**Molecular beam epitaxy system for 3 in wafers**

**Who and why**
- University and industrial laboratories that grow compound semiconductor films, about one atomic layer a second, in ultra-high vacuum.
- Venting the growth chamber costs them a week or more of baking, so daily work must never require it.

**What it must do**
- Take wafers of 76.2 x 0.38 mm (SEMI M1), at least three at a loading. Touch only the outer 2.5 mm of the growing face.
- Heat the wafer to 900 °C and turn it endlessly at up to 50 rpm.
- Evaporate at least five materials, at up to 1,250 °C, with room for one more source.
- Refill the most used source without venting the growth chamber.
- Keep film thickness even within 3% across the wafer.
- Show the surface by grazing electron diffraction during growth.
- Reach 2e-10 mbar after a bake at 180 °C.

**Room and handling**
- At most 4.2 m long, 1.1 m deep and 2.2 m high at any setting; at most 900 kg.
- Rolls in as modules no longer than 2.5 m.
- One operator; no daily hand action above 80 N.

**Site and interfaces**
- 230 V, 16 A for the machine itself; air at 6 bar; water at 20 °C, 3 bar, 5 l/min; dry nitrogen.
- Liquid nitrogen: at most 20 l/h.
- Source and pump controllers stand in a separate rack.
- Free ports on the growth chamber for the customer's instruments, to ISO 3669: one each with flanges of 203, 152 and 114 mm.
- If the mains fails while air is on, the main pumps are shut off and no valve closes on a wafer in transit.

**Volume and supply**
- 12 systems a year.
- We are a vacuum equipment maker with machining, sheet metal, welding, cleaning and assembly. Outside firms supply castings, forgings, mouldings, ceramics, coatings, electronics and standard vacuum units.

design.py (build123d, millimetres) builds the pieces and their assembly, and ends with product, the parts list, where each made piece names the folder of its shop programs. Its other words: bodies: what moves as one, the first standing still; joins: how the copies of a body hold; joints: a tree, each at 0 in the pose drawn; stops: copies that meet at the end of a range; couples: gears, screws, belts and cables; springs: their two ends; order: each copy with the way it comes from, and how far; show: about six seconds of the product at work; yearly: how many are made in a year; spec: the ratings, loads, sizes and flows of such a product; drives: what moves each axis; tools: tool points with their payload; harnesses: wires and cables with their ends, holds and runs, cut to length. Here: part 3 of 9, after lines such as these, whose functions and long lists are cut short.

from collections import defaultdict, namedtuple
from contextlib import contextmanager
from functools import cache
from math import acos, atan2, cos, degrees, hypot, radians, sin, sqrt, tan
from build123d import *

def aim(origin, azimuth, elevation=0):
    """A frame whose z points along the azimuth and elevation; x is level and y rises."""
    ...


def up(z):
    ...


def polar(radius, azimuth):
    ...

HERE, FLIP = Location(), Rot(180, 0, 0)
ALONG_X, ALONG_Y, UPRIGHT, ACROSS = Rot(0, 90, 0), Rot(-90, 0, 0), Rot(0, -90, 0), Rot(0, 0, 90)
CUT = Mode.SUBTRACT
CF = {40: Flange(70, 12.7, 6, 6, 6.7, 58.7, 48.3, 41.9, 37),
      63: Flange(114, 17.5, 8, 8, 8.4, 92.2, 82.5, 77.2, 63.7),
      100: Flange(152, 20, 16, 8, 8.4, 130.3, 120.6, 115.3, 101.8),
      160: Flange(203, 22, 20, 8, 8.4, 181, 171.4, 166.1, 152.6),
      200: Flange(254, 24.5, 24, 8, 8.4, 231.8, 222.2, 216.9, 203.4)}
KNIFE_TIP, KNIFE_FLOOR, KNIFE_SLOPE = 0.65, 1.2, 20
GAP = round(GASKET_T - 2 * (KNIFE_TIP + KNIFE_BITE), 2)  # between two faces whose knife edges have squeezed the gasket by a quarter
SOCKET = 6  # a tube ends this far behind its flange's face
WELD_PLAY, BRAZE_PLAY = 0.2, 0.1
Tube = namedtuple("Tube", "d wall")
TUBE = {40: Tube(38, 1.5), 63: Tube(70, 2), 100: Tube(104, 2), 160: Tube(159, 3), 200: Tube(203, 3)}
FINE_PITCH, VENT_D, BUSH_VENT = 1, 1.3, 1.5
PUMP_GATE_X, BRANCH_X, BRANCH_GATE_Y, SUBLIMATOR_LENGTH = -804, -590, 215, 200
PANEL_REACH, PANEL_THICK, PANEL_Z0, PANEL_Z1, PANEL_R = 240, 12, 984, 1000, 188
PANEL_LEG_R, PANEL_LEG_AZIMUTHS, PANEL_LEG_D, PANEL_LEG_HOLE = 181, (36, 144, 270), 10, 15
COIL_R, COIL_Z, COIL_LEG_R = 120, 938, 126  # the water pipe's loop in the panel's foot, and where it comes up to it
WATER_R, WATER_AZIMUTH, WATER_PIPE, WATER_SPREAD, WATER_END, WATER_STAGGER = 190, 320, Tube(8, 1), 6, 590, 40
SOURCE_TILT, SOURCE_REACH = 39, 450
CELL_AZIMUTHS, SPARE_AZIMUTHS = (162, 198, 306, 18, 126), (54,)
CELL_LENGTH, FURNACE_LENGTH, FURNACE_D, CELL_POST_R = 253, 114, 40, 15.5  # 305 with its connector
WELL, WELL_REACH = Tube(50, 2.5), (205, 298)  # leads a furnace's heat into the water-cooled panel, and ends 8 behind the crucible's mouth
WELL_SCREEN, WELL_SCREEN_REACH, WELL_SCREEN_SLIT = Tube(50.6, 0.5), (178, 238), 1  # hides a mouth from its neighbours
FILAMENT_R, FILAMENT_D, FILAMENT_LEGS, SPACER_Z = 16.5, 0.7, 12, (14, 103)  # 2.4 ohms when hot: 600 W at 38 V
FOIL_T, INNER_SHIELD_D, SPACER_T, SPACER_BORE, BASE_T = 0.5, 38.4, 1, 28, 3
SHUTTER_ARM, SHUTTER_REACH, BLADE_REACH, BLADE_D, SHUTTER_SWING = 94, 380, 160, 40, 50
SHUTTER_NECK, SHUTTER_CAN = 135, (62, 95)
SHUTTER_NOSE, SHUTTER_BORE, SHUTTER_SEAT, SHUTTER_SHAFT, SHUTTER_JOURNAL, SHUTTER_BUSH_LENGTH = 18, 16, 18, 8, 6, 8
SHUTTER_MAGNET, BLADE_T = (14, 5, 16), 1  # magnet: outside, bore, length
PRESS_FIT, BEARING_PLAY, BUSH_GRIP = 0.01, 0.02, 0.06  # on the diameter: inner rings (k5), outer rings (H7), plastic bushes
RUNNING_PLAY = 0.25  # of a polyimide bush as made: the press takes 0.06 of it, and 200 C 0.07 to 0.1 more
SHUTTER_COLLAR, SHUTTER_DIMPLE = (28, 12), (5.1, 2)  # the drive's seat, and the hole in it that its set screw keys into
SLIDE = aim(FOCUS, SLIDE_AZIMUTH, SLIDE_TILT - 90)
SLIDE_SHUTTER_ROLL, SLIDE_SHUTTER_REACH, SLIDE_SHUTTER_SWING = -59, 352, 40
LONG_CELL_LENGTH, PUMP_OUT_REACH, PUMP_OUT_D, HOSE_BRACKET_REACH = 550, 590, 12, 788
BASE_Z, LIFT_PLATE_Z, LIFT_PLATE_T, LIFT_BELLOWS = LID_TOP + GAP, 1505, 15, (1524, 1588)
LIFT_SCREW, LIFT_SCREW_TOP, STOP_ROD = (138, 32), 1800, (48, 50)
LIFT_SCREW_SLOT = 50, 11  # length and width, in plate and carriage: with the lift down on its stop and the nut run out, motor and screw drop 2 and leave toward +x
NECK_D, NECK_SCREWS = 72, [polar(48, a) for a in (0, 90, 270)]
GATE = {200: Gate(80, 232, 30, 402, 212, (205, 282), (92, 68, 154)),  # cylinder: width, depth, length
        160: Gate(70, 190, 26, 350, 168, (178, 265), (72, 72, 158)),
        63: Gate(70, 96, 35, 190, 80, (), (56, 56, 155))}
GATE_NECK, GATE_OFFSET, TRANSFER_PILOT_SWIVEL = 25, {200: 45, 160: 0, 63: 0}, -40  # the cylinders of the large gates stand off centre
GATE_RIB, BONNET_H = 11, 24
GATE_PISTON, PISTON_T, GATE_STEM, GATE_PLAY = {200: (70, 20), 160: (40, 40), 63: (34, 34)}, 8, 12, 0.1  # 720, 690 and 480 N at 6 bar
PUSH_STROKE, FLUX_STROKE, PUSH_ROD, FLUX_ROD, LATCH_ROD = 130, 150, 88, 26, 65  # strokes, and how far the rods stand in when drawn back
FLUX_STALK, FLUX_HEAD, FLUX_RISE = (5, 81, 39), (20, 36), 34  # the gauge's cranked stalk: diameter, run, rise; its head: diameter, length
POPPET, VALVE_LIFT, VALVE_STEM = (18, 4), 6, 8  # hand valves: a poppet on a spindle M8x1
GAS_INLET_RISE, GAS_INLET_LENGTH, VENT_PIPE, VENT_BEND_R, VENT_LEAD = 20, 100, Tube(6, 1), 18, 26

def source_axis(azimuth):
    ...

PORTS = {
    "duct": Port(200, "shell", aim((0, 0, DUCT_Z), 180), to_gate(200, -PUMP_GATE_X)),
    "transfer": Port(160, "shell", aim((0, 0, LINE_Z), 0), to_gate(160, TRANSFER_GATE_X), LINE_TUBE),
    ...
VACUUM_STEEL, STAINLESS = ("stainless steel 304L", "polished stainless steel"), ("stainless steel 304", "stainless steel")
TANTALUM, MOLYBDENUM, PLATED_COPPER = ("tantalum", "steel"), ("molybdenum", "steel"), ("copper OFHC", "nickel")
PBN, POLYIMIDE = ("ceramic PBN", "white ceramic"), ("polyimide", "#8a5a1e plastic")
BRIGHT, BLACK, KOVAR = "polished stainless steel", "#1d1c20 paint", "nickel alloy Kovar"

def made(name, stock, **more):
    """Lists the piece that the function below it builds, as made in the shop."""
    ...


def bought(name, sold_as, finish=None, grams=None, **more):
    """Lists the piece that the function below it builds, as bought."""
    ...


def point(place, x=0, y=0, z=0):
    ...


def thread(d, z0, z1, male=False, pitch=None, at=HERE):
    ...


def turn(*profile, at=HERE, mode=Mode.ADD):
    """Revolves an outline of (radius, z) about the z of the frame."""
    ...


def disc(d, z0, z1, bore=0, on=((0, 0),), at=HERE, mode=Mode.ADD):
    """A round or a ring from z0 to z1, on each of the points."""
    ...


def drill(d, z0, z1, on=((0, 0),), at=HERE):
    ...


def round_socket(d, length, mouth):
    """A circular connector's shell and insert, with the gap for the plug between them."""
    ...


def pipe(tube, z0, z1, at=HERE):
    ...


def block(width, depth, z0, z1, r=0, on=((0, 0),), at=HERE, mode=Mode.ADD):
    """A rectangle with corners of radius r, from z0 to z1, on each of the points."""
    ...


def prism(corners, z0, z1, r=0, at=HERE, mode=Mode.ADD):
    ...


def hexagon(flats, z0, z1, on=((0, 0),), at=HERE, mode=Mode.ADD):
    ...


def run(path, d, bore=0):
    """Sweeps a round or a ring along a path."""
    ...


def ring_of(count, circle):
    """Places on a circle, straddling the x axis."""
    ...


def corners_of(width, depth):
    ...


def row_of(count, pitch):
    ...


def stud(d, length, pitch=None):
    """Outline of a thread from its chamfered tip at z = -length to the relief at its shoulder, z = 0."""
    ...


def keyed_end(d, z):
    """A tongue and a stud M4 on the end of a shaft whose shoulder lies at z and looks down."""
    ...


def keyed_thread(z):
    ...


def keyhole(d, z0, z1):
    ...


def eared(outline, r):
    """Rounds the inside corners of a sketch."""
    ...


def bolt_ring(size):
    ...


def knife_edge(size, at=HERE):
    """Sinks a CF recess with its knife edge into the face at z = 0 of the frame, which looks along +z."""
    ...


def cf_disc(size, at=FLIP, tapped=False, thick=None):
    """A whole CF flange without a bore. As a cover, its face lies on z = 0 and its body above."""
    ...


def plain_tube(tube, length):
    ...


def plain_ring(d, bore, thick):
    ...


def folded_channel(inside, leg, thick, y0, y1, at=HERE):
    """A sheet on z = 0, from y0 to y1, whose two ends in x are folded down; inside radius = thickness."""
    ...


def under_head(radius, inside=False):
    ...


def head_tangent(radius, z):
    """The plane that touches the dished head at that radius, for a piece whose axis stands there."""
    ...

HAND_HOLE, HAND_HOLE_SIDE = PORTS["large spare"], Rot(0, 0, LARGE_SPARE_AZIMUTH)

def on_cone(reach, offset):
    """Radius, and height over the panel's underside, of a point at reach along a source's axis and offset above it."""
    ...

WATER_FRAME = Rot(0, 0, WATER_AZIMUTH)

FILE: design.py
PANEL_LIP, PANEL_FOOT_R, PANEL_FOOT_Z, MOUTH_D = -50, COIL_R + WATER_PIPE.d, COIL_Z - WATER_PIPE.d / 2 - PANEL_Z0, WELL.d + BRAZE_PLAY
COIL_GROOVE, COIL_RELIEF = WATER_PIPE.d + BRAZE_PLAY, (50, 92)  # the groove's walls are cut away where the pipe leaves it
GROOVE_FLOOR = COIL_Z + COIL_GROOVE / 2 - PANEL_Z0
PANEL_NOTCH, PANEL_NOTCH_R = [(132, -34), (210, -61), (210, 90), (132, 56)], 10  # in front of the large spare port
PANEL_SCREWS = [polar(PANEL_LEG_R, a) for a in PANEL_LEG_AZIMUTHS]
SOURCE_AXES = [SLIDE, *map(source_axis, CELL_AZIMUTHS + SPARE_AZIMUTHS)]


def panel_profile():
    height, slope = PANEL_Z1 - PANEL_Z0, tan(radians(SOURCE_TILT))
    lip, heel = on_cone(PANEL_REACH, PANEL_LIP), on_cone(PANEL_REACH + PANEL_THICK, PANEL_LIP)
    foot = (lip[0], PANEL_FOOT_Z), (PANEL_FOOT_R, PANEL_FOOT_Z), (PANEL_FOOT_R, heel[1] + (PANEL_FOOT_R - heel[0]) * slope)
    return lip, *foot, (heel[0] - heel[1] / slope, 0), (PANEL_R, 0), (PANEL_R, height), (lip[0] + (height - lip[1]) / slope, height)


@made("Source panel", PLATED_COPPER)
def make_source_panel():
    """Brazed in one run with its wells and the water pipe; the braze carries only heat. With 1.5 kW from the cells its foot stands 25 K over the water."""
    height, back = PANEL_Z1 - PANEL_Z0, PANEL_REACH + PANEL_THICK
    with BuildPart() as part:
        turn(*panel_profile(), at=HAND_HOLE_SIDE)
        disc(2 * COIL_R + COIL_GROOVE, PANEL_FOOT_Z, GROOVE_FLOOR, 2 * COIL_R - COIL_GROOVE, mode=CUT)
        block(*COIL_RELIEF, PANEL_FOOT_Z, GROOVE_FLOOR, on=[(COIL_R, 0)], at=WATER_FRAME, mode=CUT)
        prism(PANEL_NOTCH, PANEL_FOOT_Z, height, PANEL_NOTCH_R, HAND_HOLE_SIDE, CUT)
        for axis in SOURCE_AXES:
            drill(MOUTH_D, PANEL_REACH - 20, back + 30, at=up(-PANEL_Z0) * axis)
        drill(5.5, 0, height, PANEL_SCREWS)
    return part.part


WATER_KNEES_Z, WATER_BEND_R, WATER_BOSS = (830, 880), 24, (32, 40)
# Both legs of the pipe pass through a plug, and are welded to it on its vacuum side. A nut draws its head onto a wire seal in the water flange.
# With nut and flange off, the head passes gasket and port, and the panel lifts out with its pipe
PLUG_RECESS, PLUG_HEAD_T, PLUG_SEAL_T, PLUG_THREAD, PLUG_PITCH, PLUG_END, PLUG_FLATS, PLUG_NUT = (33, 3), 7, 0.6, 24, 1.5, 62, (19, 8), (36, 12)
WATER_ENDS = [WATER_FRAME * Pos(WATER_R, side * WATER_SPREAD, WATER_END + rise) for side, rise in ((-1, 0), (1, WATER_STAGGER))]
WATER_MOUTHS = [point(end, z=3) for end in WATER_ENDS]


def water_path():
    """Up from the plug, once round the panel's foot and down again. The return ends higher, so that the two unions pass each other."""
    meets = degrees(atan2(WATER_SPREAD, COIL_LEG_R) + acos(COIL_R / hypot(COIL_LEG_R, WATER_SPREAD)))
    ends = [(*polar(COIL_R, side * meets), COIL_Z) for side in (-1, 1)]
    with BuildLine(mode=Mode.PRIVATE) as path:
        for y, rise, end in zip((-WATER_SPREAD, WATER_SPREAD), (0, WATER_STAGGER), ends):
            FilletPolyline((WATER_R, y, WATER_END + rise), (WATER_R, y, WATER_KNEES_Z[0]), (COIL_LEG_R, y, WATER_KNEES_Z[1]), (COIL_LEG_R, y, COIL_Z), end, radius=WATER_BEND_R)
        ThreePointArc(ends[0], (-COIL_R, 0, COIL_Z), ends[1])
    return path.wire()


@made("Water pipe", VACUUM_STEEL)
def make_water_pipe():
    """One seamless length, with both ends in air: no joint parts the water from the vacuum."""
    path = water_path()
    with BuildPart() as part:
        run(path, WATER_PIPE.d, WATER_PIPE.d - 2 * WATER_PIPE.wall)
    return part.part


@made("Water flange", VACUUM_STEEL)
def make_water_flange():
    with BuildPart() as part:
        cf_disc(40)
        disc(WATER_BOSS[0], CF[40].thick, WATER_BOSS[1])
        drill(PLUG_THREAD + 0.4, 0, WATER_BOSS[1])
        drill(PLUG_RECESS[0], 0, PLUG_RECESS[1])
    return part.part


@made("Water plug", VACUUM_STEEL, threads=[thread(PLUG_THREAD, WATER_BOSS[1] - 4, PLUG_END, True, PLUG_PITCH)])
def make_water_plug():
    head, r, face, (flats, length) = (PLUG_RECESS[0] - WELD_PLAY) / 2, PLUG_THREAD / 2, PLUG_RECESS[1] - PLUG_SEAL_T, PLUG_FLATS
    with BuildPart() as part:
        turn((0, face - PLUG_HEAD_T), (head, face - PLUG_HEAD_T), (head, face), (r, face), (r, PLUG_END - 1), (r - 1, PLUG_END), (0, PLUG_END))
        block(PLUG_THREAD, r, PLUG_END - length, PLUG_END, on=[(0, side * (flats + r) / 2) for side in (-1, 1)], mode=CUT)  # held here while the nut is turned
        drill(WATER_PIPE.d + WELD_PLAY, face - PLUG_HEAD_T, PLUG_END, row_of(2, 2 * WATER_SPREAD))
    return part.part


@bought("Plug seal", "copper wire seal 31.5 x 1, as squeezed", "copper", material="copper OFHC")
def make_plug_seal():
    return plain_ring(PLUG_RECESS[0] - WELD_PLAY, PLUG_RECESS[0] - 2.8, PLUG_SEAL_T)


@bought("Plug nut", "thin hexagon nut ISO 8675 M24 x 1.5, stainless, silver-plated", BRIGHT, 62, threads=[thread(PLUG_THREAD, 0, PLUG_NUT[1], pitch=PLUG_PITCH)])
def make_plug_nut():
    with BuildPart() as part:
        hexagon(PLUG_NUT[0], 0, PLUG_NUT[1])
        drill(PLUG_THREAD, 0, PLUG_NUT[1])
    return part.part


@made("Cell well", PLATED_COPPER)
def make_cell_well():
    return plain_tube(WELL, WELL_REACH[1] - WELL_REACH[0])


@made("Well screen", TANTALUM, flexible=True)
def make_well_screen():
    """Rolled 0.4 small and sprung over a well, it catches the beam's fringe, which so meets no copper. It pulls off to be etched clean."""
    length = WELL_SCREEN_REACH[1] - WELL_SCREEN_REACH[0]
    with BuildPart() as part:
        pipe(WELL_SCREEN, 0, length)
        block(4, WELL_SCREEN_SLIT, 0, length, on=[(WELL_SCREEN.d / 2, 0)], mode=CUT)
    return part.part


PANEL_LEG_VENT = up(2 - PANEL_LEG_HOLE) * ALONG_X


@made("Panel leg", VACUUM_STEEL)
def make_panel_leg():
    length = PANEL_Z0 - under_head(PANEL_LEG_R, inside=True) - 0.05
    with BuildPart() as part:
        disc(PANEL_LEG_D, -length - 5, 0)
        split(bisect_by=head_tangent(PANEL_LEG_R, -length), keep=Keep.TOP)
        drill(5, -PANEL_LEG_HOLE, 0)
        drill(BUSH_VENT, 0, PANEL_LEG_D / 2, at=PANEL_LEG_VENT)  # pumps the blind hole
    return part.part


# ---------------------------------------------------------------- effusion cells: z runs from the furnace's base to its mouth
CELL_POSTS, CELL_POST_D, CELL_POST_STUD, CELL_POST_TAP, CELL_POST_VENT = [polar(CELL_POST_R, a) for a in (60, 180, 300)], 6, 7, 12, 2
FILAMENT_HOLES, FILAMENT_BEND = ring_of(FILAMENT_LEGS, 2 * FILAMENT_R), FILAMENT_R * sin(radians(180 / FILAMENT_LEGS))
FILAMENT_ENDS, FILAMENT_Z = [FILAMENT_HOLES[0], FILAMENT_HOLES[-1]], (SPACER_Z[0] - 0.5, SPACER_Z[1] + SPACER_T + 0.5)
TAIL_Z, TAIL_R, TAIL_END, LEAD_X, CRUCIBLE_LIP, FEEDTHROUGH_D = -14, 3, 2, 5, 1, 19
SHIELD_BORE, CRUCIBLE_DEPTH, CHARGE_H, CRUCIBLE_SEAT, SEAT_DEPTH = FURNACE_D - 2 * FOIL_T, 70, 36, Tube(13, FOIL_T), 6
CRUCIBLE_INSIDE = (12.5, -1), (4.3, 2 - CRUCIBLE_DEPTH), (3.3, 1 - CRUCIBLE_DEPTH), (0, 1 - CRUCIBLE_DEPTH)  # 17 cm3; at 7 degrees, all of the wafer sees all of the melt


def stem(cell_length):
    return cell_length - FURNACE_LENGTH - CRUCIBLE_LIP


@made("Cell flange", VACUUM_STEEL, threads=[thread(4, KNIFE_FLOOR, CELL_POST_TAP, at=Pos(*p)) for p in CELL_POSTS])
def make_cell_flange():
    with BuildPart() as part:
        cf_disc(63)
        drill(FEEDTHROUGH_D + WELD_PLAY, 0, CF[63].thick)
        drill(4, 0, CELL_POST_TAP, CELL_POSTS)
    return part.part


def cell_post(cell_length):
    """The stud is bored, so that its blind hole is pumped."""
    length, r = stem(cell_length) + KNIFE_FLOOR, CELL_POST_D / 2
    with BuildPart() as part:
        turn((0, -CELL_POST_STUD), *stud(4, CELL_POST_STUD), (r, 0), (r, length), (1.5, length), (1.5, length + BASE_T), (0, length + BASE_T))
        drill(VENT_D, -CELL_POST_STUD, CELL_POST_VENT + 1)
        drill(VENT_D, -r, r, at=up(CELL_POST_VENT) * ALONG_X)
    return part.part


@made("Cell post", TANTALUM, threads=[thread(4, 0, -CELL_POST_STUD, True)])
def make_cell_post():
    return cell_post(CELL_LENGTH)


@made("Long cell post", TANTALUM, threads=[thread(4, 0, -CELL_POST_STUD, True)])
def make_long_cell_post():
    return cell_post(LONG_CELL_LENGTH)


CELL_SOCKET = 52


def cell_feedthrough(cell_length):
    base, r = -stem(cell_length), FEEDTHROUGH_D / 2
    tips = base - TAIL_Z - 2
    with BuildPart() as part:
        turn((0, KNIFE_FLOOR), (r, KNIFE_FLOOR), (r, CF[63].thick), (11, CF[63].thick), (11, 30), (9, 30), (9, 36), (0, 36))
        round_socket(22, CELL_SOCKET - 36, up(CELL_SOCKET))
        disc(1.6, base - FURNACE_LENGTH + CRUCIBLE_DEPTH + 0.5, 2)  # the thermocouple, up to the crucible's bottom
        disc(2.4, tips, 2, on=[(LEAD_X, y) for _, y in FILAMENT_ENDS])
        for z in range(tips + 30, -20, 100):  # alumina spacers
            disc(FEEDTHROUGH_D - 1, z, z + 3)
        drill(FILAMENT_D + 0.05, 0, r, [(0, y) for _, y in FILAMENT_ENDS], up(base - TAIL_Z) * ALONG_X)
    return part.part


@bought("Cell feedthrough", "weld-in feedthrough, two 20 A tantalum leads 128 long and a type C thermocouple", "stainless steel", 110)
def make_cell_feedthrough():
    return cell_feedthrough(CELL_LENGTH)


@bought("Long cell feedthrough", "weld-in feedthrough, two 20 A tantalum leads 425 long and a type C thermocouple", "stainless steel", 150)
def make_long_cell_feedthrough():
    return cell_feedthrough(LONG_CELL_LENGTH)


CUP_R = (SHIELD_BORE / 2 - 1.3, SHIELD_BORE / 2 - 0.1)  # the skirts of base and lip, inside the outer shield


@made("Furnace base", TANTALUM)
def make_furnace_base():
    inner, outer = CUP_R
    with BuildPart() as part:
        turn((1.5, 0), (outer, 0), (outer, SPACER_Z[0]), (inner, SPACER_Z[0]), (inner, BASE_T), (1.5, BASE_T))
        drill(3.1, 0, BASE_T, CELL_POSTS)
        drill(2.5, 0, BASE_T, FILAMENT_ENDS)
    return part.part


@made("Outer heat shield", TANTALUM)
def make_outer_heat_shield():
    return plain_tube(Tube(FURNACE_D, FOIL_T), FURNACE_LENGTH - 1)


@made("Inner heat shield", TANTALUM)
def make_inner_heat_shield():
    return plain_tube(Tube(INNER_SHIELD_D, FOIL_T), SPACER_Z[1] - SPACER_Z[0] - SPACER_T)


def spacer_blank():
    return plain_ring(SHIELD_BORE - 0.4, SPACER_BORE, SPACER_T)


@made("Filament spacer", PBN)
def make_filament_spacer():
    with BuildPart() as part:
        add(spacer_blank())
        drill(FILAMENT_D + 0.3, 0, SPACER_T, FILAMENT_HOLES)
    return part.part

@made("Furnace lip", TANTALUM)
def make_furnace_lip():
    (inner, outer), foot = CUP_R, SPACER_Z[1] + SPACER_T - FURNACE_LENGTH
    with BuildPart() as part:
        turn((13.7, 0), (13.7, -1), (inner, -1), (inner, foot), (outer, foot), (outer, -1), (FURNACE_D / 2, -1), (FURNACE_D / 2, 0))
    return part.part


@made("Filament", TANTALUM, flexible=True)
def make_filament():
    low, high = FILAMENT_Z
    with BuildPart() as part:
        with BuildLine() as path:
            for x, y in FILAMENT_ENDS:
                FilletPolyline((TAIL_END, y, TAIL_Z), (x, y, TAIL_Z), (x, y, high), radius=TAIL_R)
            for here in FILAMENT_HOLES[1:-1]:
                Line((*here, low), (*here, high))
            for k, (last, here) in enumerate(zip(FILAMENT_HOLES, FILAMENT_HOLES[1:])):
                z, way = (low, -1) if k % 2 else (high, 1)
                ThreePointArc((*last, z), ((last[0] + here[0]) / 2, (last[1] + here[1]) / 2, z + way * FILAMENT_BEND), (*here, z))
        run(path.wire(), FILAMENT_D)
    return part.part


@made("Crucible", PBN)
def make_crucible():
    with BuildPart() as part:
        turn((0, -CRUCIBLE_DEPTH), (4, -CRUCIBLE_DEPTH), (5.3, 1.5 - CRUCIBLE_DEPTH), (13.5, -1), (13.5, 0), (19, 0), (19, CRUCIBLE_LIP), (CRUCIBLE_INSIDE[0][0], CRUCIBLE_LIP),
             *CRUCIBLE_INSIDE)
    return part.part


@made("Crucible seat", TANTALUM)
def make_crucible_seat():
    return plain_tube(CRUCIBLE_SEAT, FURNACE_LENGTH - CRUCIBLE_DEPTH + SEAT_DEPTH - BASE_T)  # keeps the tilted crucible's foot on the axis, off the filament


@bought("Source charge", "source metal 7N, cast to the crucible, 5 cm3", "aluminium", 28, prop=True)
def make_source_charge():
    (mouth, top), (heel, bottom), *floor = CRUCIBLE_INSIDE
    with BuildPart() as part:
        turn((0, bottom + CHARGE_H), (heel + (mouth - heel) * CHARGE_H / (top - bottom), bottom + CHARGE_H), (heel, bottom), *floor)
    return part.part


# ---------------------------------------------------------------- cell shutters: a magnet turns the shaft through the housing's closed nose
MAGNET_SEAT, MAGNET_ROOM, KNURL_D, KNURL_LENGTH = SHUTTER_NECK + 17, SHUTTER_MAGNET[0] + 0.8, SHUTTER_MAGNET[1] + 0.04, SHUTTER_MAGNET[2] - 4
THRUST_BUSH_Z, SHUTTER_TAIL = MAGNET_SEAT - SHUTTER_BUSH_LENGTH - 0.1, MAGNET_SEAT + SHUTTER_MAGNET[2] + 2
SHUTTER_SCREW = Pos(0, SHUTTER_COLLAR[0] / 2, SHUTTER_COLLAR[1] / 2) * ALONG_Y
SHUTTER_DRIVE = "pneumatic rotary vane actuator with magnet coupling, return spring and damped stops, 6 bar, 0.4 N m"


@made("Shutter housing", VACUUM_STEEL)
def make_shutter_housing():
    r, end = SHUTTER_NOSE / 2, SHUTTER_TAIL + 6
    with BuildPart() as part:
        cf_disc(40)
        turn((0, 12), (19, 12), (19, SHUTTER_NECK), (r, SHUTTER_NECK), (r, end - 1), (r - 1, end), (0, end))
        disc(SHUTTER_COLLAR[0], 0, SHUTTER_COLLAR[1], at=up(SHUTTER_NECK))
        drill(SHUTTER_DIMPLE[0], -SHUTTER_DIMPLE[1], 0, at=up(SHUTTER_NECK) * SHUTTER_SCREW)
        drill(SHUTTER_BORE, 0, THRUST_BUSH_Z + SHUTTER_BUSH_LENGTH)
        drill(SHUTTER_SEAT, 0, KNIFE_FLOOR + SHUTTER_BUSH_LENGTH)
        drill(MAGNET_ROOM, 0, SHUTTER_TAIL)
    return part.part


def shutter_bush(shaft, seat):
    """The housing is pumped through its two holes."""
    bore, r, length = (shaft + RUNNING_PLAY) / 2, (seat + BUSH_GRIP) / 2, SHUTTER_BUSH_LENGTH
    with BuildPart() as part:
        turn((bore, 0), (r, 0), (r, length - 0.6), (r - 0.2, length), (bore, length))
        drill(BUSH_VENT, 0, length, ring_of(2, (SHUTTER_BORE + SHUTTER_SHAFT) / 2))
    return part.part


@made("Shutter bush", POLYIMIDE)
def make_shutter_bush():
    return shutter_bush(SHUTTER_SHAFT, SHUTTER_SEAT)  # lies on a shoulder


@made("Shutter thrust bush", POLYIMIDE)
def make_shutter_thrust_bush():
    return shutter_bush(SHUTTER_JOURNAL, SHUTTER_BORE)  # captive between the shaft's shoulder and the magnet


def blade_seat(reach):
    return BLADE_REACH - reach - GAP


def shutter_shaft(reach):  # the magnet's seat is knurled
    r, journal, seat = SHUTTER_SHAFT / 2, SHUTTER_JOURNAL / 2, KNURL_D / 2
    shoulder, end = THRUST_BUSH_Z - 0.1, MAGNET_SEAT + KNURL_LENGTH
    with BuildPart() as part:
        turn((0, blade_seat(reach)), (r, blade_seat(reach)), (r, shoulder), (journal, shoulder), (journal, MAGNET_SEAT), (seat, MAGNET_SEAT),
             (seat, end - 1), (seat - 0.4, end), (0, end))
        keyed_end(SHUTTER_SHAFT, blade_seat(reach))
    return part.part


@made("Shutter shaft", VACUUM_STEEL, threads=[keyed_thread(blade_seat(SHUTTER_REACH))])
def make_shutter_shaft():
    return shutter_shaft(SHUTTER_REACH)


@made("Short shutter shaft", VACUUM_STEEL, threads=[keyed_thread(blade_seat(SLIDE_SHUTTER_REACH))])
def make_short_shutter_shaft():
    return shutter_shaft(SLIDE_SHUTTER_REACH)


@bought("Shutter magnet", "canned SmCo magnet rotor 14 x 5 x 16 on a soft steel hub", "stainless steel", 17)
def make_shutter_magnet():
    return plain_ring(*SHUTTER_MAGNET)


@bought("Shutter drive", SHUTTER_DRIVE, "#2e292c paint", 420, threads=[thread(5, 0, (SHUTTER_CAN[0] - SHUTTER_COLLAR[0]) / 2, at=SHUTTER_SCREW)])
def make_shutter_drive():
    r, length, bore = SHUTTER_CAN[0] / 2, SHUTTER_CAN[1], SHUTTER_COLLAR[0] / 2 + 0.03
    with BuildPart() as part:
        turn((bore, 0), (r - 3, 0), (r, 3), (r, length - 2), (r - 2, length), (0, length), (0, 60), (20, 60), (20, 13), (bore, 13))
        hexagon(17, length, length + 8)
        disc(12, length + 8, length + 20)
        disc(9, length, length + 12, 4, [(-19, 0), (19, 0)])
        drill(5, -1, r, at=SHUTTER_SCREW)
    return part.part


@bought("Shutter drive rotor", SHUTTER_DRIVE, "steel", 150)
def make_shutter_drive_rotor():
    bore = SHUTTER_NOSE / 2 + 0.3
    with BuildPart() as part:
        turn((bore, 13.05), (19.96, 13.05), (19.96, 59.95), (0, 59.95), (0, 50), (bore, 50))
    return part.part


@made("Shutter blade", TANTALUM)
def make_shutter_blade():
    with BuildPart() as part:
        with BuildSketch() as outline:
            Circle(8)
            Rectangle(9, SHUTTER_ARM, align=(Align.CENTER, Align.MAX))
            with Locations((0, -SHUTTER_ARM)):
                Circle(BLADE_D / 2)
            eared(outline, 4)
        extrude(amount=BLADE_T)
        keyhole(SHUTTER_SHAFT, 0, BLADE_T)
    return part.part


# ---------------------------------------------------------------- main shutter, flux gauge and their push rods
PUSHER = "pneumatic linear feedthrough actuator CF40, bellows sealed, keyed rod, 130 stroke, return spring, 6 bar, two reed switches to 200 C"
LATCH_PUSHER = "pneumatic linear feedthrough actuator CF40, bellows sealed, keyed rod, 130 stroke, run out by its spring, 6 bar, two reed switches to 200 C"  # keeps the cassette if the air fails
FLUX_PUSHER = "beam flux monitor CF40: plug-in nude ion gauge on a pneumatic linear feedthrough actuator, bellows sealed, keyed rod, 150 stroke, return spring, 6 bar, two reed switches to 200 C"


PUSHER_PORT, PUSHER_LEAD = (Pos(0, -28, z) * Rot(90, 0, 0) for z in (110, 122))


def pusher_bore(stroke):
    disc(9, -10, 0, 4, at=PUSHER_PORT)
    disc(8, -10, 0, at=PUSHER_LEAD)  # gland of the switches' cable
    drill(10.06, 0, 40)
    drill(20.06, 40, 50 + stroke)


PUSH_ROD_D = 10


def push_rod(stroke, reach):
    r = PUSH_ROD_D / 2
    with BuildPart() as part:
        turn((0, -reach), (r, -reach), (r, 40 + stroke), (10, 40 + stroke), (10, 50 + stroke), (0, 50 + stroke))
        keyed_end(PUSH_ROD_D, -reach)
    return part.part


def pusher_case():
    with BuildPart() as part:
        cf_disc(40)
        turn((0, 12), (19, 12), (19, 45), (21, 47), (21, 128), (19, 131), (13, 131), (13, 204), (12, 205), (0, 205))
        pusher_bore(PUSH_STROKE)
    return part.part


@bought("Latch pusher", LATCH_PUSHER, BRIGHT, 1100)
def make_latch_pusher():
    return pusher_case()


@bought("Latch pusher rod", LATCH_PUSHER, "stainless steel", 180, threads=[keyed_thread(-LATCH_ROD)])
def make_latch_pusher_rod():
    return push_rod(PUSH_STROKE, LATCH_ROD)


@bought("Pusher", PUSHER, BRIGHT, 1100)
def make_pusher():
    return pusher_case()


@bought("Pusher rod", PUSHER, "stainless steel", 180, threads=[keyed_thread(-PUSH_ROD)])
def make_pusher_rod():
    return push_rod(PUSH_STROKE, PUSH_ROD)


@bought("Flux pusher", FLUX_PUSHER, BRIGHT, 1400)
def make_flux_pusher():
    with BuildPart() as part:
        cf_disc(40)
        turn((0, 12), (19, 12), (19, 45), (22, 47), (22, 196), (19, 196), (19, 202), (22, 202), (22, 206), (0, 206))
        block(24, 24, 48, 100, 6, [(0, -30)])
        pusher_bore(FLUX_STROKE)
    return part.part


FLUX_BASE = Pos(0, FLUX_RISE, -FLUX_ROD - FLUX_STALK[1])
FLUX_WAY_OUT = [(0, 0, 2.5), (0, -11.5, 23.5), (0, -16, 28), (0, 0, 110)]  # lowered as it is drawn, the gauge leaves through its own port


@bought("Flux gauge", FLUX_PUSHER, "stainless steel", 210)
def make_flux_gauge():
    """The monitor's moving part: rod, cranked stalk and plug-in head."""
    r, (d, ahead, rise), (head, length) = PUSH_ROD_D / 2, FLUX_STALK, FLUX_HEAD
    with BuildPart() as part:
        turn((0, -FLUX_ROD - 2), (r - 1, -FLUX_ROD - 2), (r, -FLUX_ROD), (r, 40 + FLUX_STROKE), (10, 40 + FLUX_STROKE), (10, 50 + FLUX_STROKE), (0, 50 + FLUX_STROKE))
        disc(d, 0, hypot(ahead, rise) + 1.5, at=up(-FLUX_ROD) * FLIP * Rot(degrees(atan2(rise, ahead)), 0, 0))  # carries the gauge's leads
        disc(head, -8, 0, at=FLUX_BASE)
        disc(1.2, -length, -8, on=[(0, 0), *ring_of(6, head - 4)], at=FLUX_BASE)
        for z in range(-length, -10, 10):
            disc(head - 1, z, z + 1.5, head - 7, at=FLUX_BASE)
    return part.part


MAIN_RISE, MAIN_FOOT, MAIN_ARM, MAIN_BLADE_D = 64, 9, 16, 104
MAIN_AHEAD = PORTS["main shutter"].reach + GAP - PUSH_ROD - PUSH_STROKE


@made("Main shutter", MOLYBDENUM)
def make_main_shutter():
    with BuildPart() as part:
        folded_channel(200, MAIN_RISE + MAIN_FOOT, BLADE_T, -MAIN_ARM / 2, MAIN_ARM / 2, Pos(0, MAIN_RISE - BLADE_T, -100 - BLADE_T) * ALONG_Y * Rot(0, 0, 90))
        block(40, 400, -300, -20, mode=CUT)
        disc(MAIN_BLADE_D, MAIN_RISE - BLADE_T, MAIN_RISE, at=up(-MAIN_AHEAD) * ALONG_Y)
        keyhole(PUSH_ROD_D, -BLADE_T, 0)
    return part.part


# ---------------------------------------------------------------- gate valves: z along the flow, y along the stem
# The pump gates shut when their one coil drops. A gate that a cell, the rod or the elevator stands in must not: its pilot is a detented impulse valve,
# which stays as it is until the other coil is pulsed, and the cylinder's end lock holds the gate open if the air fails too.
IMPULSE_SIZES = 63, 160
GATE_NAMES = {size: f"pneumatic UHV gate valve CF{size} with " + ("end-lock cylinder, check valve, impulse pilot with two solenoids 24 V" if size in IMPULSE_SIZES else "cylinder, solenoid 24 V")
              + " and two position switches" for size in GATE}


def gate_faces(size):
    return up(GATE[size].length / 2), FLIP * up(GATE[size].length / 2)


def gate_threads(size):
    return [thread(8, 0, -17, at=face * Pos(*p)) for face in gate_faces(size) for p in bolt_ring(size)]


def gate_stem(size):
    """z runs up the stem, from the middle of the bore."""
    return Pos(GATE_OFFSET[size], 0) * ALONG_Y


def piston_rest(size):
    """The piston's underside when the gate is shut."""
    g = GATE[size]
    return g.top + GATE_NECK + g.cylinder[2] - 6 - g.stroke - PISTON_T


def piston_section(size, grow, z0, z1, at=HERE, mode=Mode.ADD):
    length, width = (side + grow for side in GATE_PISTON[size])
    with BuildSketch(Plane(at * up(z0))) as outline:
        SlotOverall(length, width) if length > width else Circle(width / 2)
    extrude(outline.sketch, z1 - z0, mode=mode)


def cylinder_bore(size, stem):
    rest = piston_rest(size)
    drill(GATE_STEM + GATE_PLAY, 0, rest, at=stem)
    piston_section(size, GATE_PLAY, rest - 1, rest + GATE[size].stroke + PISTON_T + 1, stem, CUT)


def bonnet_depth(size):
    return GATE[size].thick + 2 * GATE_RIB + 4


def gate_body(size):
    g = GATE[size]
    half, rib, room, seam = g.thick / 2, g.thick / 2 + GATE_RIB, g.width - 14, g.top - BONNET_H / 2
    with BuildPart() as part:
        block(g.width, g.top + g.width / 2, -half, half, 8, [(0, (g.top - g.width / 2) / 2)])
        for face in gate_faces(size):
            disc(CF[size].outside, half - g.length / 2, 0, at=face)
        block(g.width + 12, bonnet_depth(size), g.top - BONNET_H, g.top, 5, at=ALONG_Y)
        block(g.width + 12, bonnet_depth(size), seam, seam + 1.5, at=ALONG_Y, mode=CUT)  # the seam between bonnet and body
        block(g.width + 9, bonnet_depth(size) - 3, seam, seam + 1.5, 4, at=ALONG_Y)
        hexagon(10, g.top, g.top + 4, [(x, z) for x, _ in row_of(g.width // 36, 36) if x for z in (5 - rib, rib - 5)], ALONG_Y)
        if g.ribs:
            block(g.width, 6, -rib, rib, on=[(0, y) for y in g.ribs])
            block(6, g.top - 20 - g.ribs[-1], -rib, rib, on=[(side * 0.38 * g.width, (g.top - 20 + g.ribs[-1]) / 2) for side in (-1, 1)])
        if size == 200:
            block(6, 50, -6, 6, on=[(g.width / 2, sum(g.ribs) / 2)], mode=CUT)  # window of the position indicator, and its flag
            block(3, 12, -4, 4, on=[(g.width / 2 - 2, sum(g.ribs) / 2)])
        block(room, room + g.stroke, 4 - half, half - 4, on=[(0, g.stroke / 2)], mode=CUT)
        drill(TUBE[size].d - 2 * TUBE[size].wall, -g.length / 2, g.length / 2)
        cylinder_bore(size, gate_stem(size))
        for face in gate_faces(size):
            knife_edge(size, face)
            drill(8, -17, 0, bolt_ring(size), face)
    return part.part


def gate_plate(size):
    g = GATE[size]
    room, half = g.width - 14, g.thick / 2 - 4.04
    with BuildPart() as part:
        block(room - 0.1, room, -3, 3, 10)
        disc(room - 4, -half, half)
        disc(12, -half, half, on=corners_of(room - 16, room - 16))
        disc(GATE_STEM, 0, piston_rest(size), at=gate_stem(size))
        piston_section(size, 0, piston_rest(size), piston_rest(size) + PISTON_T, gate_stem(size))
    return part.part


def gate_cylinder(size):
    """Stands on the bonnet, along z."""
    width, depth, length = GATE[size].cylinder
    end = GATE_NECK + length
    with BuildPart() as part:
        piston_section(size, {200: 8, 160: 4, 63: -4}[size], 0, GATE_NECK)
        block(width + 2, depth + 2, GATE_NECK - 6, GATE_NECK + 12, 5)
        if size == 160:
            turn((0, GATE_NECK), (width / 2, GATE_NECK), (width / 2, end - 6), (width / 2 - 6, end), (0, end))
            turn((0, end), (4, end), (4, end + 12), (7, end + 14), (7, end + 42), (0, end + 44), at=Pos(0, 12))
        else:
            block(width, depth, GATE_NECK, end - 8, 9)
            block(width + 2, depth + 2, end - 8, end, 5)
            block(4, 6, GATE_NECK + 12, end - 8, on=corners_of(width / 2, depth), mode=CUT)
            hexagon(5, end - 4, end, corners_of(width - 14, depth - 14), mode=CUT)
        if size == 200:
            disc(9, 0, 13, 4, [(end - 68, 0), (end - 86, 0)], Pos(-width / 2, 0) * UPRIGHT)  # exhaust throttles
        cylinder_bore(size, up(-GATE[size].top))
    return part.part


PILOT = {200: (50, 82, 24), 160: (46, 56, 22), 63: (30, 56, 18)}  # width, length, height


def gate_pilot(size):
    width, length, height = PILOT[size]
    with BuildPart() as part:
        block(width, length, 0, height, 4)
        block(width / 2, length / 3, height, height + 14, 3, [(0, -length / 4)])
        if size in IMPULSE_SIZES:
            block(width / 2 - 3, length / 3 + 4, height, height + 10, 2, [(side * width / 4, -length / 4) for side in (-1, 1)])  # opening and closing coil
        disc(9, height, height + 9, 4, [(0, length / 4)])
    return part.part


@bought("Gate 200 body", GATE_NAMES[200], "stainless steel", 17000, threads=gate_threads(200))
def make_gate_200_body():
    return gate_body(200)


@bought("Gate 200 plate", GATE_NAMES[200], "stainless steel", 3800)
def make_gate_200_plate():
    return gate_plate(200)


@bought("Gate 200 cylinder", GATE_NAMES[200], "#b4b4ad paint", 2600)
def make_gate_200_cylinder():
    return gate_cylinder(200)


@bought("Gate 200 pilot", GATE_NAMES[200], "black plastic", 200)
def make_gate_200_pilot():
    return gate_pilot(200)


@bought("Gate 160 body", GATE_NAMES[160], "stainless steel", 11500, threads=gate_threads(160))
def make_gate_160_body():
    return gate_body(160)


@bought("Gate 160 plate", GATE_NAMES[160], "stainless steel", 2200)
def make_gate_160_plate():
    return gate_plate(160)


@bought("Gate 160 cylinder", GATE_NAMES[160], "#dfe3e4 paint", 1700)
def make_gate_160_cylinder():
    return gate_cylinder(160)


@bought("Gate 160 pilot", GATE_NAMES[160], "black plastic", 200)
def make_gate_160_pilot():
    return gate_pilot(160)


@bought("Gate 63 body", GATE_NAMES[63], "stainless steel", 4200, threads=gate_threads(63))
def make_gate_63_body():
    return gate_body(63)


@bought("Gate 63 plate", GATE_NAMES[63], "stainless steel", 450)
def make_gate_63_plate():
    return gate_plate(63)


@bought("Gate 63 cylinder", GATE_NAMES[63], "#dfe3e4 paint", 1000)
def make_gate_63_cylinder():
    return gate_cylinder(63)


@bought("Gate 63 pilot", GATE_NAMES[63], "black plastic", 200)
def make_gate_63_pilot():
    return gate_pilot(63)


# ---------------------------------------------------------------- pumps, gauges and small valves: the flange's face lies on z = 0
CRYOPUMP = "two-stage cryopump CF200, 1500 l/s"
CRYOPUMP_PAD, CRYOPUMP_BOX_H, CRYOPUMP_STUB, CRYOPUMP_STUB_AT = Pos(141, -64, 290) * ALONG_X, 34, Tube(24, 2), (-14, -50)


def cryopump_valves(face):
    """They stand on one stub, which passes through the terminal box."""
    down, root = Rot(90, 0, 0), -CRYOPUMP_BOX_H - 110
    hanging = face * Pos(-20, 0, 24) * down
    disc(CRYOPUMP_STUB.d, root, 0, on=[CRYOPUMP_STUB_AT], at=face)
    block(56, 40, 0, 46, 4, [(-22, -56)], face)
    turn((0, 76), (36, 76), (36, 84), (20, 84), (20, 104), (27.5, 106), (27.5, 109), (17, 109), (17, 90), (0, 90), at=hanging)  # KF40 roughing port
    turn((0, -26), (12, -26), (17, -20), (17, 10), (12, 14), (12, 40), (0, 40), at=face * Pos(-32, 0, 22) * down)  # relief valve
    disc(16, -76, -40, at=face * Pos(0, -50, 22) * ALONG_X)
    hexagon(24, -8, 60, at=face * Pos(-68, 0, 22) * down)  # purge valve
    drill(CRYOPUMP_STUB.d - 2 * CRYOPUMP_STUB.wall, root, 30, [CRYOPUMP_STUB_AT], face)
    drill(26, 48, 84, at=hanging)  # down to the roughing valve's plate


@bought("Cryopump", CRYOPUMP, BRIGHT, 39600)
def make_cryopump():
    length = 460
    with BuildPart() as part:
        cf_disc(200)
        turn((0, 24), (104, 24), (104, 66), (138, 66), (141, 69), (141, 103), (138, 106), (128, 106), (128, 112), (133, 112), (133, 146), (136, 146), (136, 152),
             (141, 250), (141, length - 3), (138, length), (120, length), (120, length - 4), (0, length - 4))
        disc(270, 142, 146, 260, mode=CUT)  # seam of its jacket
        disc(286, length - 10, length - 4, 276)  # rim of its end cover
        block(150, 66, -60, 0, at=CRYOPUMP_PAD * Rot(0, 0, 90))
        cryopump_valves(CRYOPUMP_PAD * up(CRYOPUMP_BOX_H))
        turn((0, 0), (98, 0), (98, 72), (124, 72), (124, 320), (0, 320), mode=CUT)
        turn((0, 320), (0, 120), (14, 120), (14, 262), (90, 262), (90, 36), (93, 36), (93, 266), (32, 266), (32, 320))  # cold finger and 80 K shield
        for z in range(120, 240, 28):  # 15 K array
            turn((0, z), (45, z), (68, z + 18), (68, z + 21), (45, z + 3), (0, z + 3))
        for r in range(12, 80, 18):  # inlet array
            turn((r, 38), (r + 2, 38), (r + 18, 54), (r + 16, 54))
        block(183, 4, 36, 44)
        disc(22, length - 4, length + 4, 12, [(-30, 85), (60, 40), (60, -85), (-60, -10)])  # helium couplings and sockets
        disc(36, -4, 4, 20, at=Pos(148, 30, 268) * ALONG_X * Rot(-50, 0, 0))  # lifting eye
    return part.part


@bought("Cryopump terminal box", CRYOPUMP, "#43463f paint", 900)
def make_cryopump_terminal_box():
    with BuildPart() as part:
        block(58, 150, 0, CRYOPUMP_BOX_H, 5)
        drill(CRYOPUMP_STUB.d, 0, CRYOPUMP_BOX_H, [CRYOPUMP_STUB_AT])
    return part.part


@made("Sublimator tube", VACUUM_STEEL)
def make_sublimator_tube():
    return plain_tube(TUBE[200], SUBLIMATOR_LENGTH - SOCKET)


SUBLIMATOR_CAP_T, SUBLIMATOR_FACE = 6, 36


@made("Sublimator cap", VACUUM_STEEL)
def make_sublimator_cap():
    return plain_ring(TUBE[200].d, TUBE[40].d + WELD_PLAY, SUBLIMATOR_CAP_T)


@made("Sublimator port", VACUUM_STEEL)
def make_sublimator_port():
    return plain_tube(TUBE[40], SUBLIMATOR_FACE - SOCKET)


@bought("Sublimator", "titanium sublimation pump cartridge CF40, three filaments, 6 V 50 A", BRIGHT, 800)
def make_sublimator():
    with BuildPart() as part:
        cf_disc(40)
        turn((0, 12), (17, 12), (17, 44), (20, 44), (20, 62), (15, 62), (15, 50), (0, 50))
        disc(5, -150, 2)
        disc(3, -150, 2, on=ring_of(3, 20))
        disc(28, -154, -150)
    return part.part


@bought("Thermocouple feedthrough", "feedthrough CF40 with two type K pairs for the shroud, and their angled plug", BRIGHT, 380)
def make_thermocouple_feedthrough():
    with BuildPart() as part:
        cf_disc(40)
        turn((0, 12), (16, 12), (16, 22), (12, 24), (12, 36), (0, 36))
        block(14, 20, -12, 58, 3, at=aim((0, 0, 32), 300, 20))
        disc(1.5, -40, 2, on=ring_of(4, 11))
    return part.part


@bought("Ion gauge", "nude Bayard-Alpert ion gauge CF40, 1e-3 to 2e-11 mbar", BRIGHT, 420)
def make_ion_gauge():
    with BuildPart() as part:
        cf_disc(40)
        turn((0, 12), (19, 12), (19, 34), (14, 36), (14, 70), (12, 70), (12, 50), (0, 50))
        disc(1.5, 50, 66, on=ring_of(4, 14))
        disc(1.5, -55, 2, on=[(0, 0), *ring_of(4, 20)])
        disc(23, -56, -54, 17)
    return part.part


ANALYSER = "residual gas analyser CF40, 200 amu, 24 V 60 W"
ANALYSER_BOX = (52, 280)


@bought("Analyser probe", ANALYSER, BRIGHT, 800)
def make_analyser_probe():
    with BuildPart() as part:
        cf_disc(40)
        disc(40, 12, ANALYSER_BOX[0])
        disc(28, -180, 2)
    return part.part


@bought("Analyser box", ANALYSER, "#dde1f0 paint", 1900)
def make_analyser_box():
    (near, far), middle, jog = ANALYSER_BOX, sum(ANALYSER_BOX) / 2, 4
    seam = [(-near, -jog), (6 - middle, -jog), (-6 - middle, jog), (-far, jog)]
    with BuildPart() as part:
        block(100, 76, *ANALYSER_BOX, 4)
        for side in (-50, 50):  # the stepped seam between its two covers, and their screws
            prism([(x, y - 1.5) for x, y in seam] + [(x, y + 1.5) for x, y in seam[::-1]], side - 2, side + 2, at=ALONG_X, mode=CUT)
            disc(6, side - 2, side + 2, on=[(x, y + rise) for x, y in ((-near - 10, -jog), (10 - far, jog)) for rise in (-11, 11)], at=ALONG_X)
    return part.part


@bought("Analyser back", ANALYSER, "black plastic", 100)
def make_analyser_back():
    with BuildPart() as part:
        block(100, 76, 0, 6, 4)
        block(32, 12, 6, 12, 3, [(-20, 18), (-20, -18)])
        disc(30, 6, 9, 24, [(25, 0)])
    return part.part


@bought("Electron gun", "electron diffraction gun CF40, 10 keV, with deflection coils", BRIGHT, 3800)
def make_electron_gun():
    with BuildPart() as part:
        cf_disc(40)
        turn((0, 12), (19, 12), (19, 55), (38, 55), (38, 110), (28, 110), (28, 150), (35, 150), (35, 175), (30, 175), (30, 240), (14, 240), (14, 262), (0, 262))
        drill(20, 0, 140)
    return part.part


SENSOR = "optical flux sensor on a CF40 window, 24 V 5 W"


@bought("Sensor window", SENSOR, BRIGHT, 350)
def make_sensor_window():
    with BuildPart() as part:
        cf_disc(40)
        disc(36, 12, 18)
    return part.part


@bought("Sensor head", SENSOR, "#3c1e27 paint", 700)
def make_sensor_head():
    with BuildPart() as part:
        turn((0, -60), (20, -60), (20, 88), (24, 88), (24, 116), (21, 119), (8, 119), (8, 130), (0, 130))
        disc(7, -30, 30, at=up(12) * ALONG_Y)
    return part.part


Spindle = namedtuple("Spindle", "seat bonnet")  # z of the seat runs up the spindle; the bonnet ends so far above it
SPINDLES = {"Vent valve": Spindle(up(35), 21), "Roughing valve": Spindle(Pos(-2, 0, 42) * ALONG_X, 40), "Pump-out valve": Spindle(up(59), 32)}
HAND_VALVES = {"Vent valve": "all-metal angle valve CF40 to 1/4 face seal with weld gland 6, spanner operated",
               "Roughing valve": "all-metal in-line valve CF40 to weld end 25.4, spanner operated",
               "Pump-out valve": "all-metal angle valve DN10, weld end 12, hose tail, hand wheel"}


def hand_valve(name, grams, spindle=False):
    seat, bonnet = SPINDLES[name]
    stem = thread(VALVE_STEM, POPPET[1] + (0 if spindle else VALVE_LIFT), bonnet, spindle, FINE_PITCH, HERE if spindle else seat)
    return bought(f"{name} spindle" if spindle else name, HAND_VALVES[name], BRIGHT, grams, material=VACUUM_STEEL[0], threads=[stem])


def valve_chamber(name, bore, depth):
    """The way to the seat, the poppet's room and the spindle's thread."""
    seat, bonnet = SPINDLES[name]
    drill(bore, -depth, 0, at=seat)
    drill(POPPET[0] + 2, 0, POPPET[1] + VALVE_LIFT, at=seat)
    drill(VALVE_STEM, 0, bonnet, at=seat)


def valve_spindle(name, wheel=0):
    head = SPINDLES[name].bonnet + 1
    with BuildPart() as part:
        disc(POPPET[0], 0, POPPET[1])
        disc(VALVE_STEM, 0, head)
        if wheel:
            disc(wheel, head, head + 10)
            drill(12, head, head + 10, ring_of(6, wheel + 6))
        else:
            hexagon(17, head, head + 10)
    return part.part


def small_valve():
    cf_disc(40)
    disc(30, 12, 24)
    block(34, 34, 24, 56, 8)
    drill(16, 0, 29)


VENT_OUTLET, VENT_OUTLET_LENGTH = up(42) * ALONG_X, 60


@hand_valve("Vent valve", 610)
def make_vent_valve():
    with BuildPart() as part:
        small_valve()
        disc(10, 0, 38, at=VENT_OUTLET)
        hexagon(16, 38, 54, at=VENT_OUTLET)
        disc(VENT_PIPE.d, 54, VENT_OUTLET_LENGTH, at=VENT_OUTLET)
        valve_chamber("Vent valve", 14, 10)
        drill(VENT_PIPE.d - 2 * VENT_PIPE.wall, 0, VENT_OUTLET_LENGTH, at=VENT_OUTLET)
    return part.part


@hand_valve("Vent valve", 40, spindle=True)
def make_vent_valve_spindle():
    return valve_spindle("Vent valve")


ROUGHING_VALVE_LENGTH = 70


@hand_valve("Roughing valve", 655)
def make_roughing_valve():
    with BuildPart() as part:
        small_valve()
        disc(25.4, 56, ROUGHING_VALVE_LENGTH, 21)
        disc(16, 0, SPINDLES["Roughing valve"].bonnet, at=SPINDLES["Roughing valve"].seat)
        valve_chamber("Roughing valve", 14, 12)
        drill(10, 20, 42, [(-8.5, 0)])
        drill(9, 42, 56, [(3, 0)])
    return part.part


@hand_valve("Roughing valve", 45, spindle=True)
def make_roughing_valve_spindle():
    return valve_spindle("Roughing valve")


@bought("Roughing hose", "flexible stainless vacuum hose DN20 x 560, weld ends 25.4", "stainless steel", 300, material="stainless steel 304L")
def make_roughing_hose():
    start, end = (PORTS[name].face * up(GAP + ROUGHING_VALVE_LENGTH) for name in ("roughing", "lock roughing"))
    with BuildPart() as part:
        with BuildLine() as path:
            Spline(start.position, (600, 255, 1526), end.position, tangents=[Plane(start).z_dir, -Plane(end).z_dir])
        run(path.wire(), 25.4, 21)
    return part.part


@bought("Relief valve", "burst disc CF40 on an elbow with vent spout, 0.5 bar", BRIGHT, 1500)
def make_relief_valve():
    bend, tilt = (0, -60, 56), 45
    outlet = Pos(*bend) * Rot(90 + tilt, 0, 0)
    spout = outlet * up(66) * Rot(12 - tilt, 0, 0)
    with BuildPart() as part:
        cf_disc(40)
        turn((0, 12), (19, 12), (19, 68), (16, 71), (0, 71))
        drill(16, 0, bend[2] + 8)
        drill(18, 0, 20, at=up(bend[2]) * Rot(90, 0, 0))
        with BuildLine() as path:
            FilletPolyline((0, -12, bend[2]), bend, tuple(point(outlet, z=30)), radius=20)
        run(path.wire(), 24, 20)
        turn((9, 28), (35, 28), (35, 39), (33, 40), (35, 41), (35, 52), (15, 52), (15, 74), (0, 74), (0, 70), (9, 70), (9, 40.5), (0, 40.5), (0, 40), (9, 40), at=outlet)
        hexagon(10, 52, 56, bolt_ring(40), outlet)
        turn((0, 6), (7, 6), (7, 20), (10, 20), (10, 36), (6, 44), (0, 44), at=spout)
        drill(8, 0, 44, at=spout)
    return part.part


ION_PUMP = "diode ion pump CF100, 75 l/s, 5 kV"
ION_PUMP_BOX = (86, 158)


@bought("Ion pump", ION_PUMP, BRIGHT, 5000)
def make_ion_pump():
    with BuildPart() as part:
        cf_disc(100)
        disc(104, 19, ION_PUMP_BOX[0])
        block(200, 150, *ION_PUMP_BOX, 6, [(40, 0)])
        drill(100, 0, ION_PUMP_BOX[0] + 3)
        block(194, 144, ION_PUMP_BOX[0] + 3, ION_PUMP_BOX[1] - 3, 3, [(40, 0)], mode=CUT)
        cells = Pos(96, 0, sum(ION_PUMP_BOX) / 2) * ALONG_Y
        disc(20, -50, 50, 18, [(x, y) for x, _ in row_of(4, 19) for y in (-19, 0, 19)], cells)  # anode cells, between two titanium cathodes
        block(78, 2, ION_PUMP_BOX[0] + 2, ION_PUMP_BOX[1] - 2, on=[(96, -58), (96, 58)])
        disc(4, ION_PUMP_BOX[0], ION_PUMP_BOX[0] + 7.5, on=[(105, 40)])
        with BuildLine() as handle:
            FilletPolyline(*[(76, y, ION_PUMP_BOX[0] - rise) for y, rise in ((-55, 0), (-55, 30), (55, 30), (55, 0))], radius=12)
        run(handle.wire(), 8)
        turn((0, 52), (10, 52), (10, 72), (17, 72), (17, 88), (0, 88), at=Pos(105, 40))
    return part.part


@bought("Ion pump magnet", ION_PUMP, "#453b33 paint", 12000)
def make_ion_pump_magnet():  # two ferrite blocks in one iron yoke
    with BuildPart() as part:
        block(226, 250, *ION_PUMP_BOX, 3)
        block(200, 150, *ION_PUMP_BOX, mode=CUT)
        block(62, 2, 116, 152, on=[(10, 125), (-10, -125)])
        for side in (-1, 1):  # the rating plates' rivets, and the seams between the yoke's cheeks and ends
            disc(4, side * 125 - 2, side * 125 + 2, on=[(side * 10 + x, z - 134) for x, z in corners_of(52, 26)], at=ALONG_Y)
            block(1.5, 3, *ION_PUMP_BOX, on=[(x, side * 125) for x in (-100, 100)], mode=CUT)
    return part.part


TURBO = "turbomolecular pump CF63, 70 l/s, with its drive 24 V 100 W"


@bought("Turbopump", TURBO, BRIGHT, 3300)
def make_turbopump():
    with BuildPart() as part:
        cf_disc(63)
        turn((0, 17), (37, 17), (37, 54), (48, 54), (48, 150), (44, 156), (0, 156))
        for z in range(62, 106, 11):
            disc(100, z, z + 5, 84, mode=CUT)
        drill(66, 0, 104)
        turn((0, 24), (8, 26), (13, 32), (13, 104), (0, 104))
        for z, pitch in zip(range(38, 100, 18), (45, 35, 28, 20)):  # rotor stages
            with Locations([aim((0, 0, z), azimuth) * Rot(0, 0, pitch) * up(22) for azimuth in range(15, 360, 30)]):
                Box(6, 1, 20)
        turn((0, 30), (10, 30), (10, 56), (15, 58), (15, 61), (8, 61), (8, 50), (0, 50), at=up(112) * Rot(90, 0, 0))  # KF16 foreline
    return part.part


@bought("Turbopump drive", TURBO, "#b4b4ad paint", 600)
def make_turbopump_drive():
    with BuildPart() as part:
        block(70, 46, 56, 150, 6, [(0, 71)])
        disc(18, 150, 178, 10, [(-16, 72), (16, 72)])
    return part.part


@bought("Turbopump cap", TURBO, "black plastic", 60)
def make_turbopump_cap():
    with BuildPart() as part:
        turn((0, 156), (44, 156), (44, 166), (30, 178), (0, 178))
    return part.part


LOCK_GAUGE = "wide-range vacuum gauge CF40, 24 V 2 W"


@bought("Lock gauge", LOCK_GAUGE, BRIGHT, 450)
def make_lock_gauge():
    with BuildPart() as part:
        cf_disc(40)
        turn((0, 12), (17, 12), (17, 44), (32, 44), (32, 66), (0, 66))
        drill(24, 0, 50)
    return part.part


@bought("Lock gauge head", LOCK_GAUGE, "#24487e plastic", 200)
def make_lock_gauge_head():
    with BuildPart() as part:
        block(56, 76, 66, 108, 8)
        block(30, 12, 108, 113, 3)
    return part.part


BUFFER_GAUGE = "cold cathode gauge CF63, 1e-2 to 1e-11 mbar, 24 V 2 W"


@bought("Buffer gauge", BUFFER_GAUGE, BRIGHT, 1400)
def make_buffer_gauge():
    with BuildPart() as part:
        cf_disc(63)
        disc(60, 17, 54)
        drill(50, 0, 48)
    return part.part


@bought("Buffer gauge head", BUFFER_GAUGE, BLACK, 700)
def make_buffer_gauge_head():
    with BuildPart() as part:
        turn((0, 54), (42, 54), (45, 57), (45, 96), (36, 106), (0, 106))
        disc(30, 0, 62, at=up(74) * Rot(0, 0, -35) * ALONG_Y)
    return part.part


# ---------------------------------------------------------------- manipulator
BELLOWS_BORE, NECK_FLANGE_T, BOLT_WAY = 50, 24, 20
BELLOWS_LEAF, FOLD_STROKE = 0.13, 2.1  # a fold is two edge-welded leaves
STOP_ROD_D, STOP_ROD_HOLE, STOP_SLEEVE = 12, 12.1, (18, 12.2)


@made("Manipulator base", VACUUM_STEEL)
def make_manipulator_base():
    seat, top = LIFT_PLATE_Z - BASE_Z, LIFT_BELLOWS[0] - BASE_Z
    with BuildPart() as part:
        cf_disc(160)
        turn((0, 21), (42, 21), (42, seat), (NECK_D / 2, seat), (NECK_D / 2, top), (0, top))
        drill(BELLOWS_BORE, 0, top)
    return part.part


def lift_screw_slot(thick):
    block(*LIFT_SCREW_SLOT, 0, thick, on=[(LIFT_SCREW_SLOT[0] / 2, 0)], at=Pos(*LIFT_SCREW), mode=CUT)
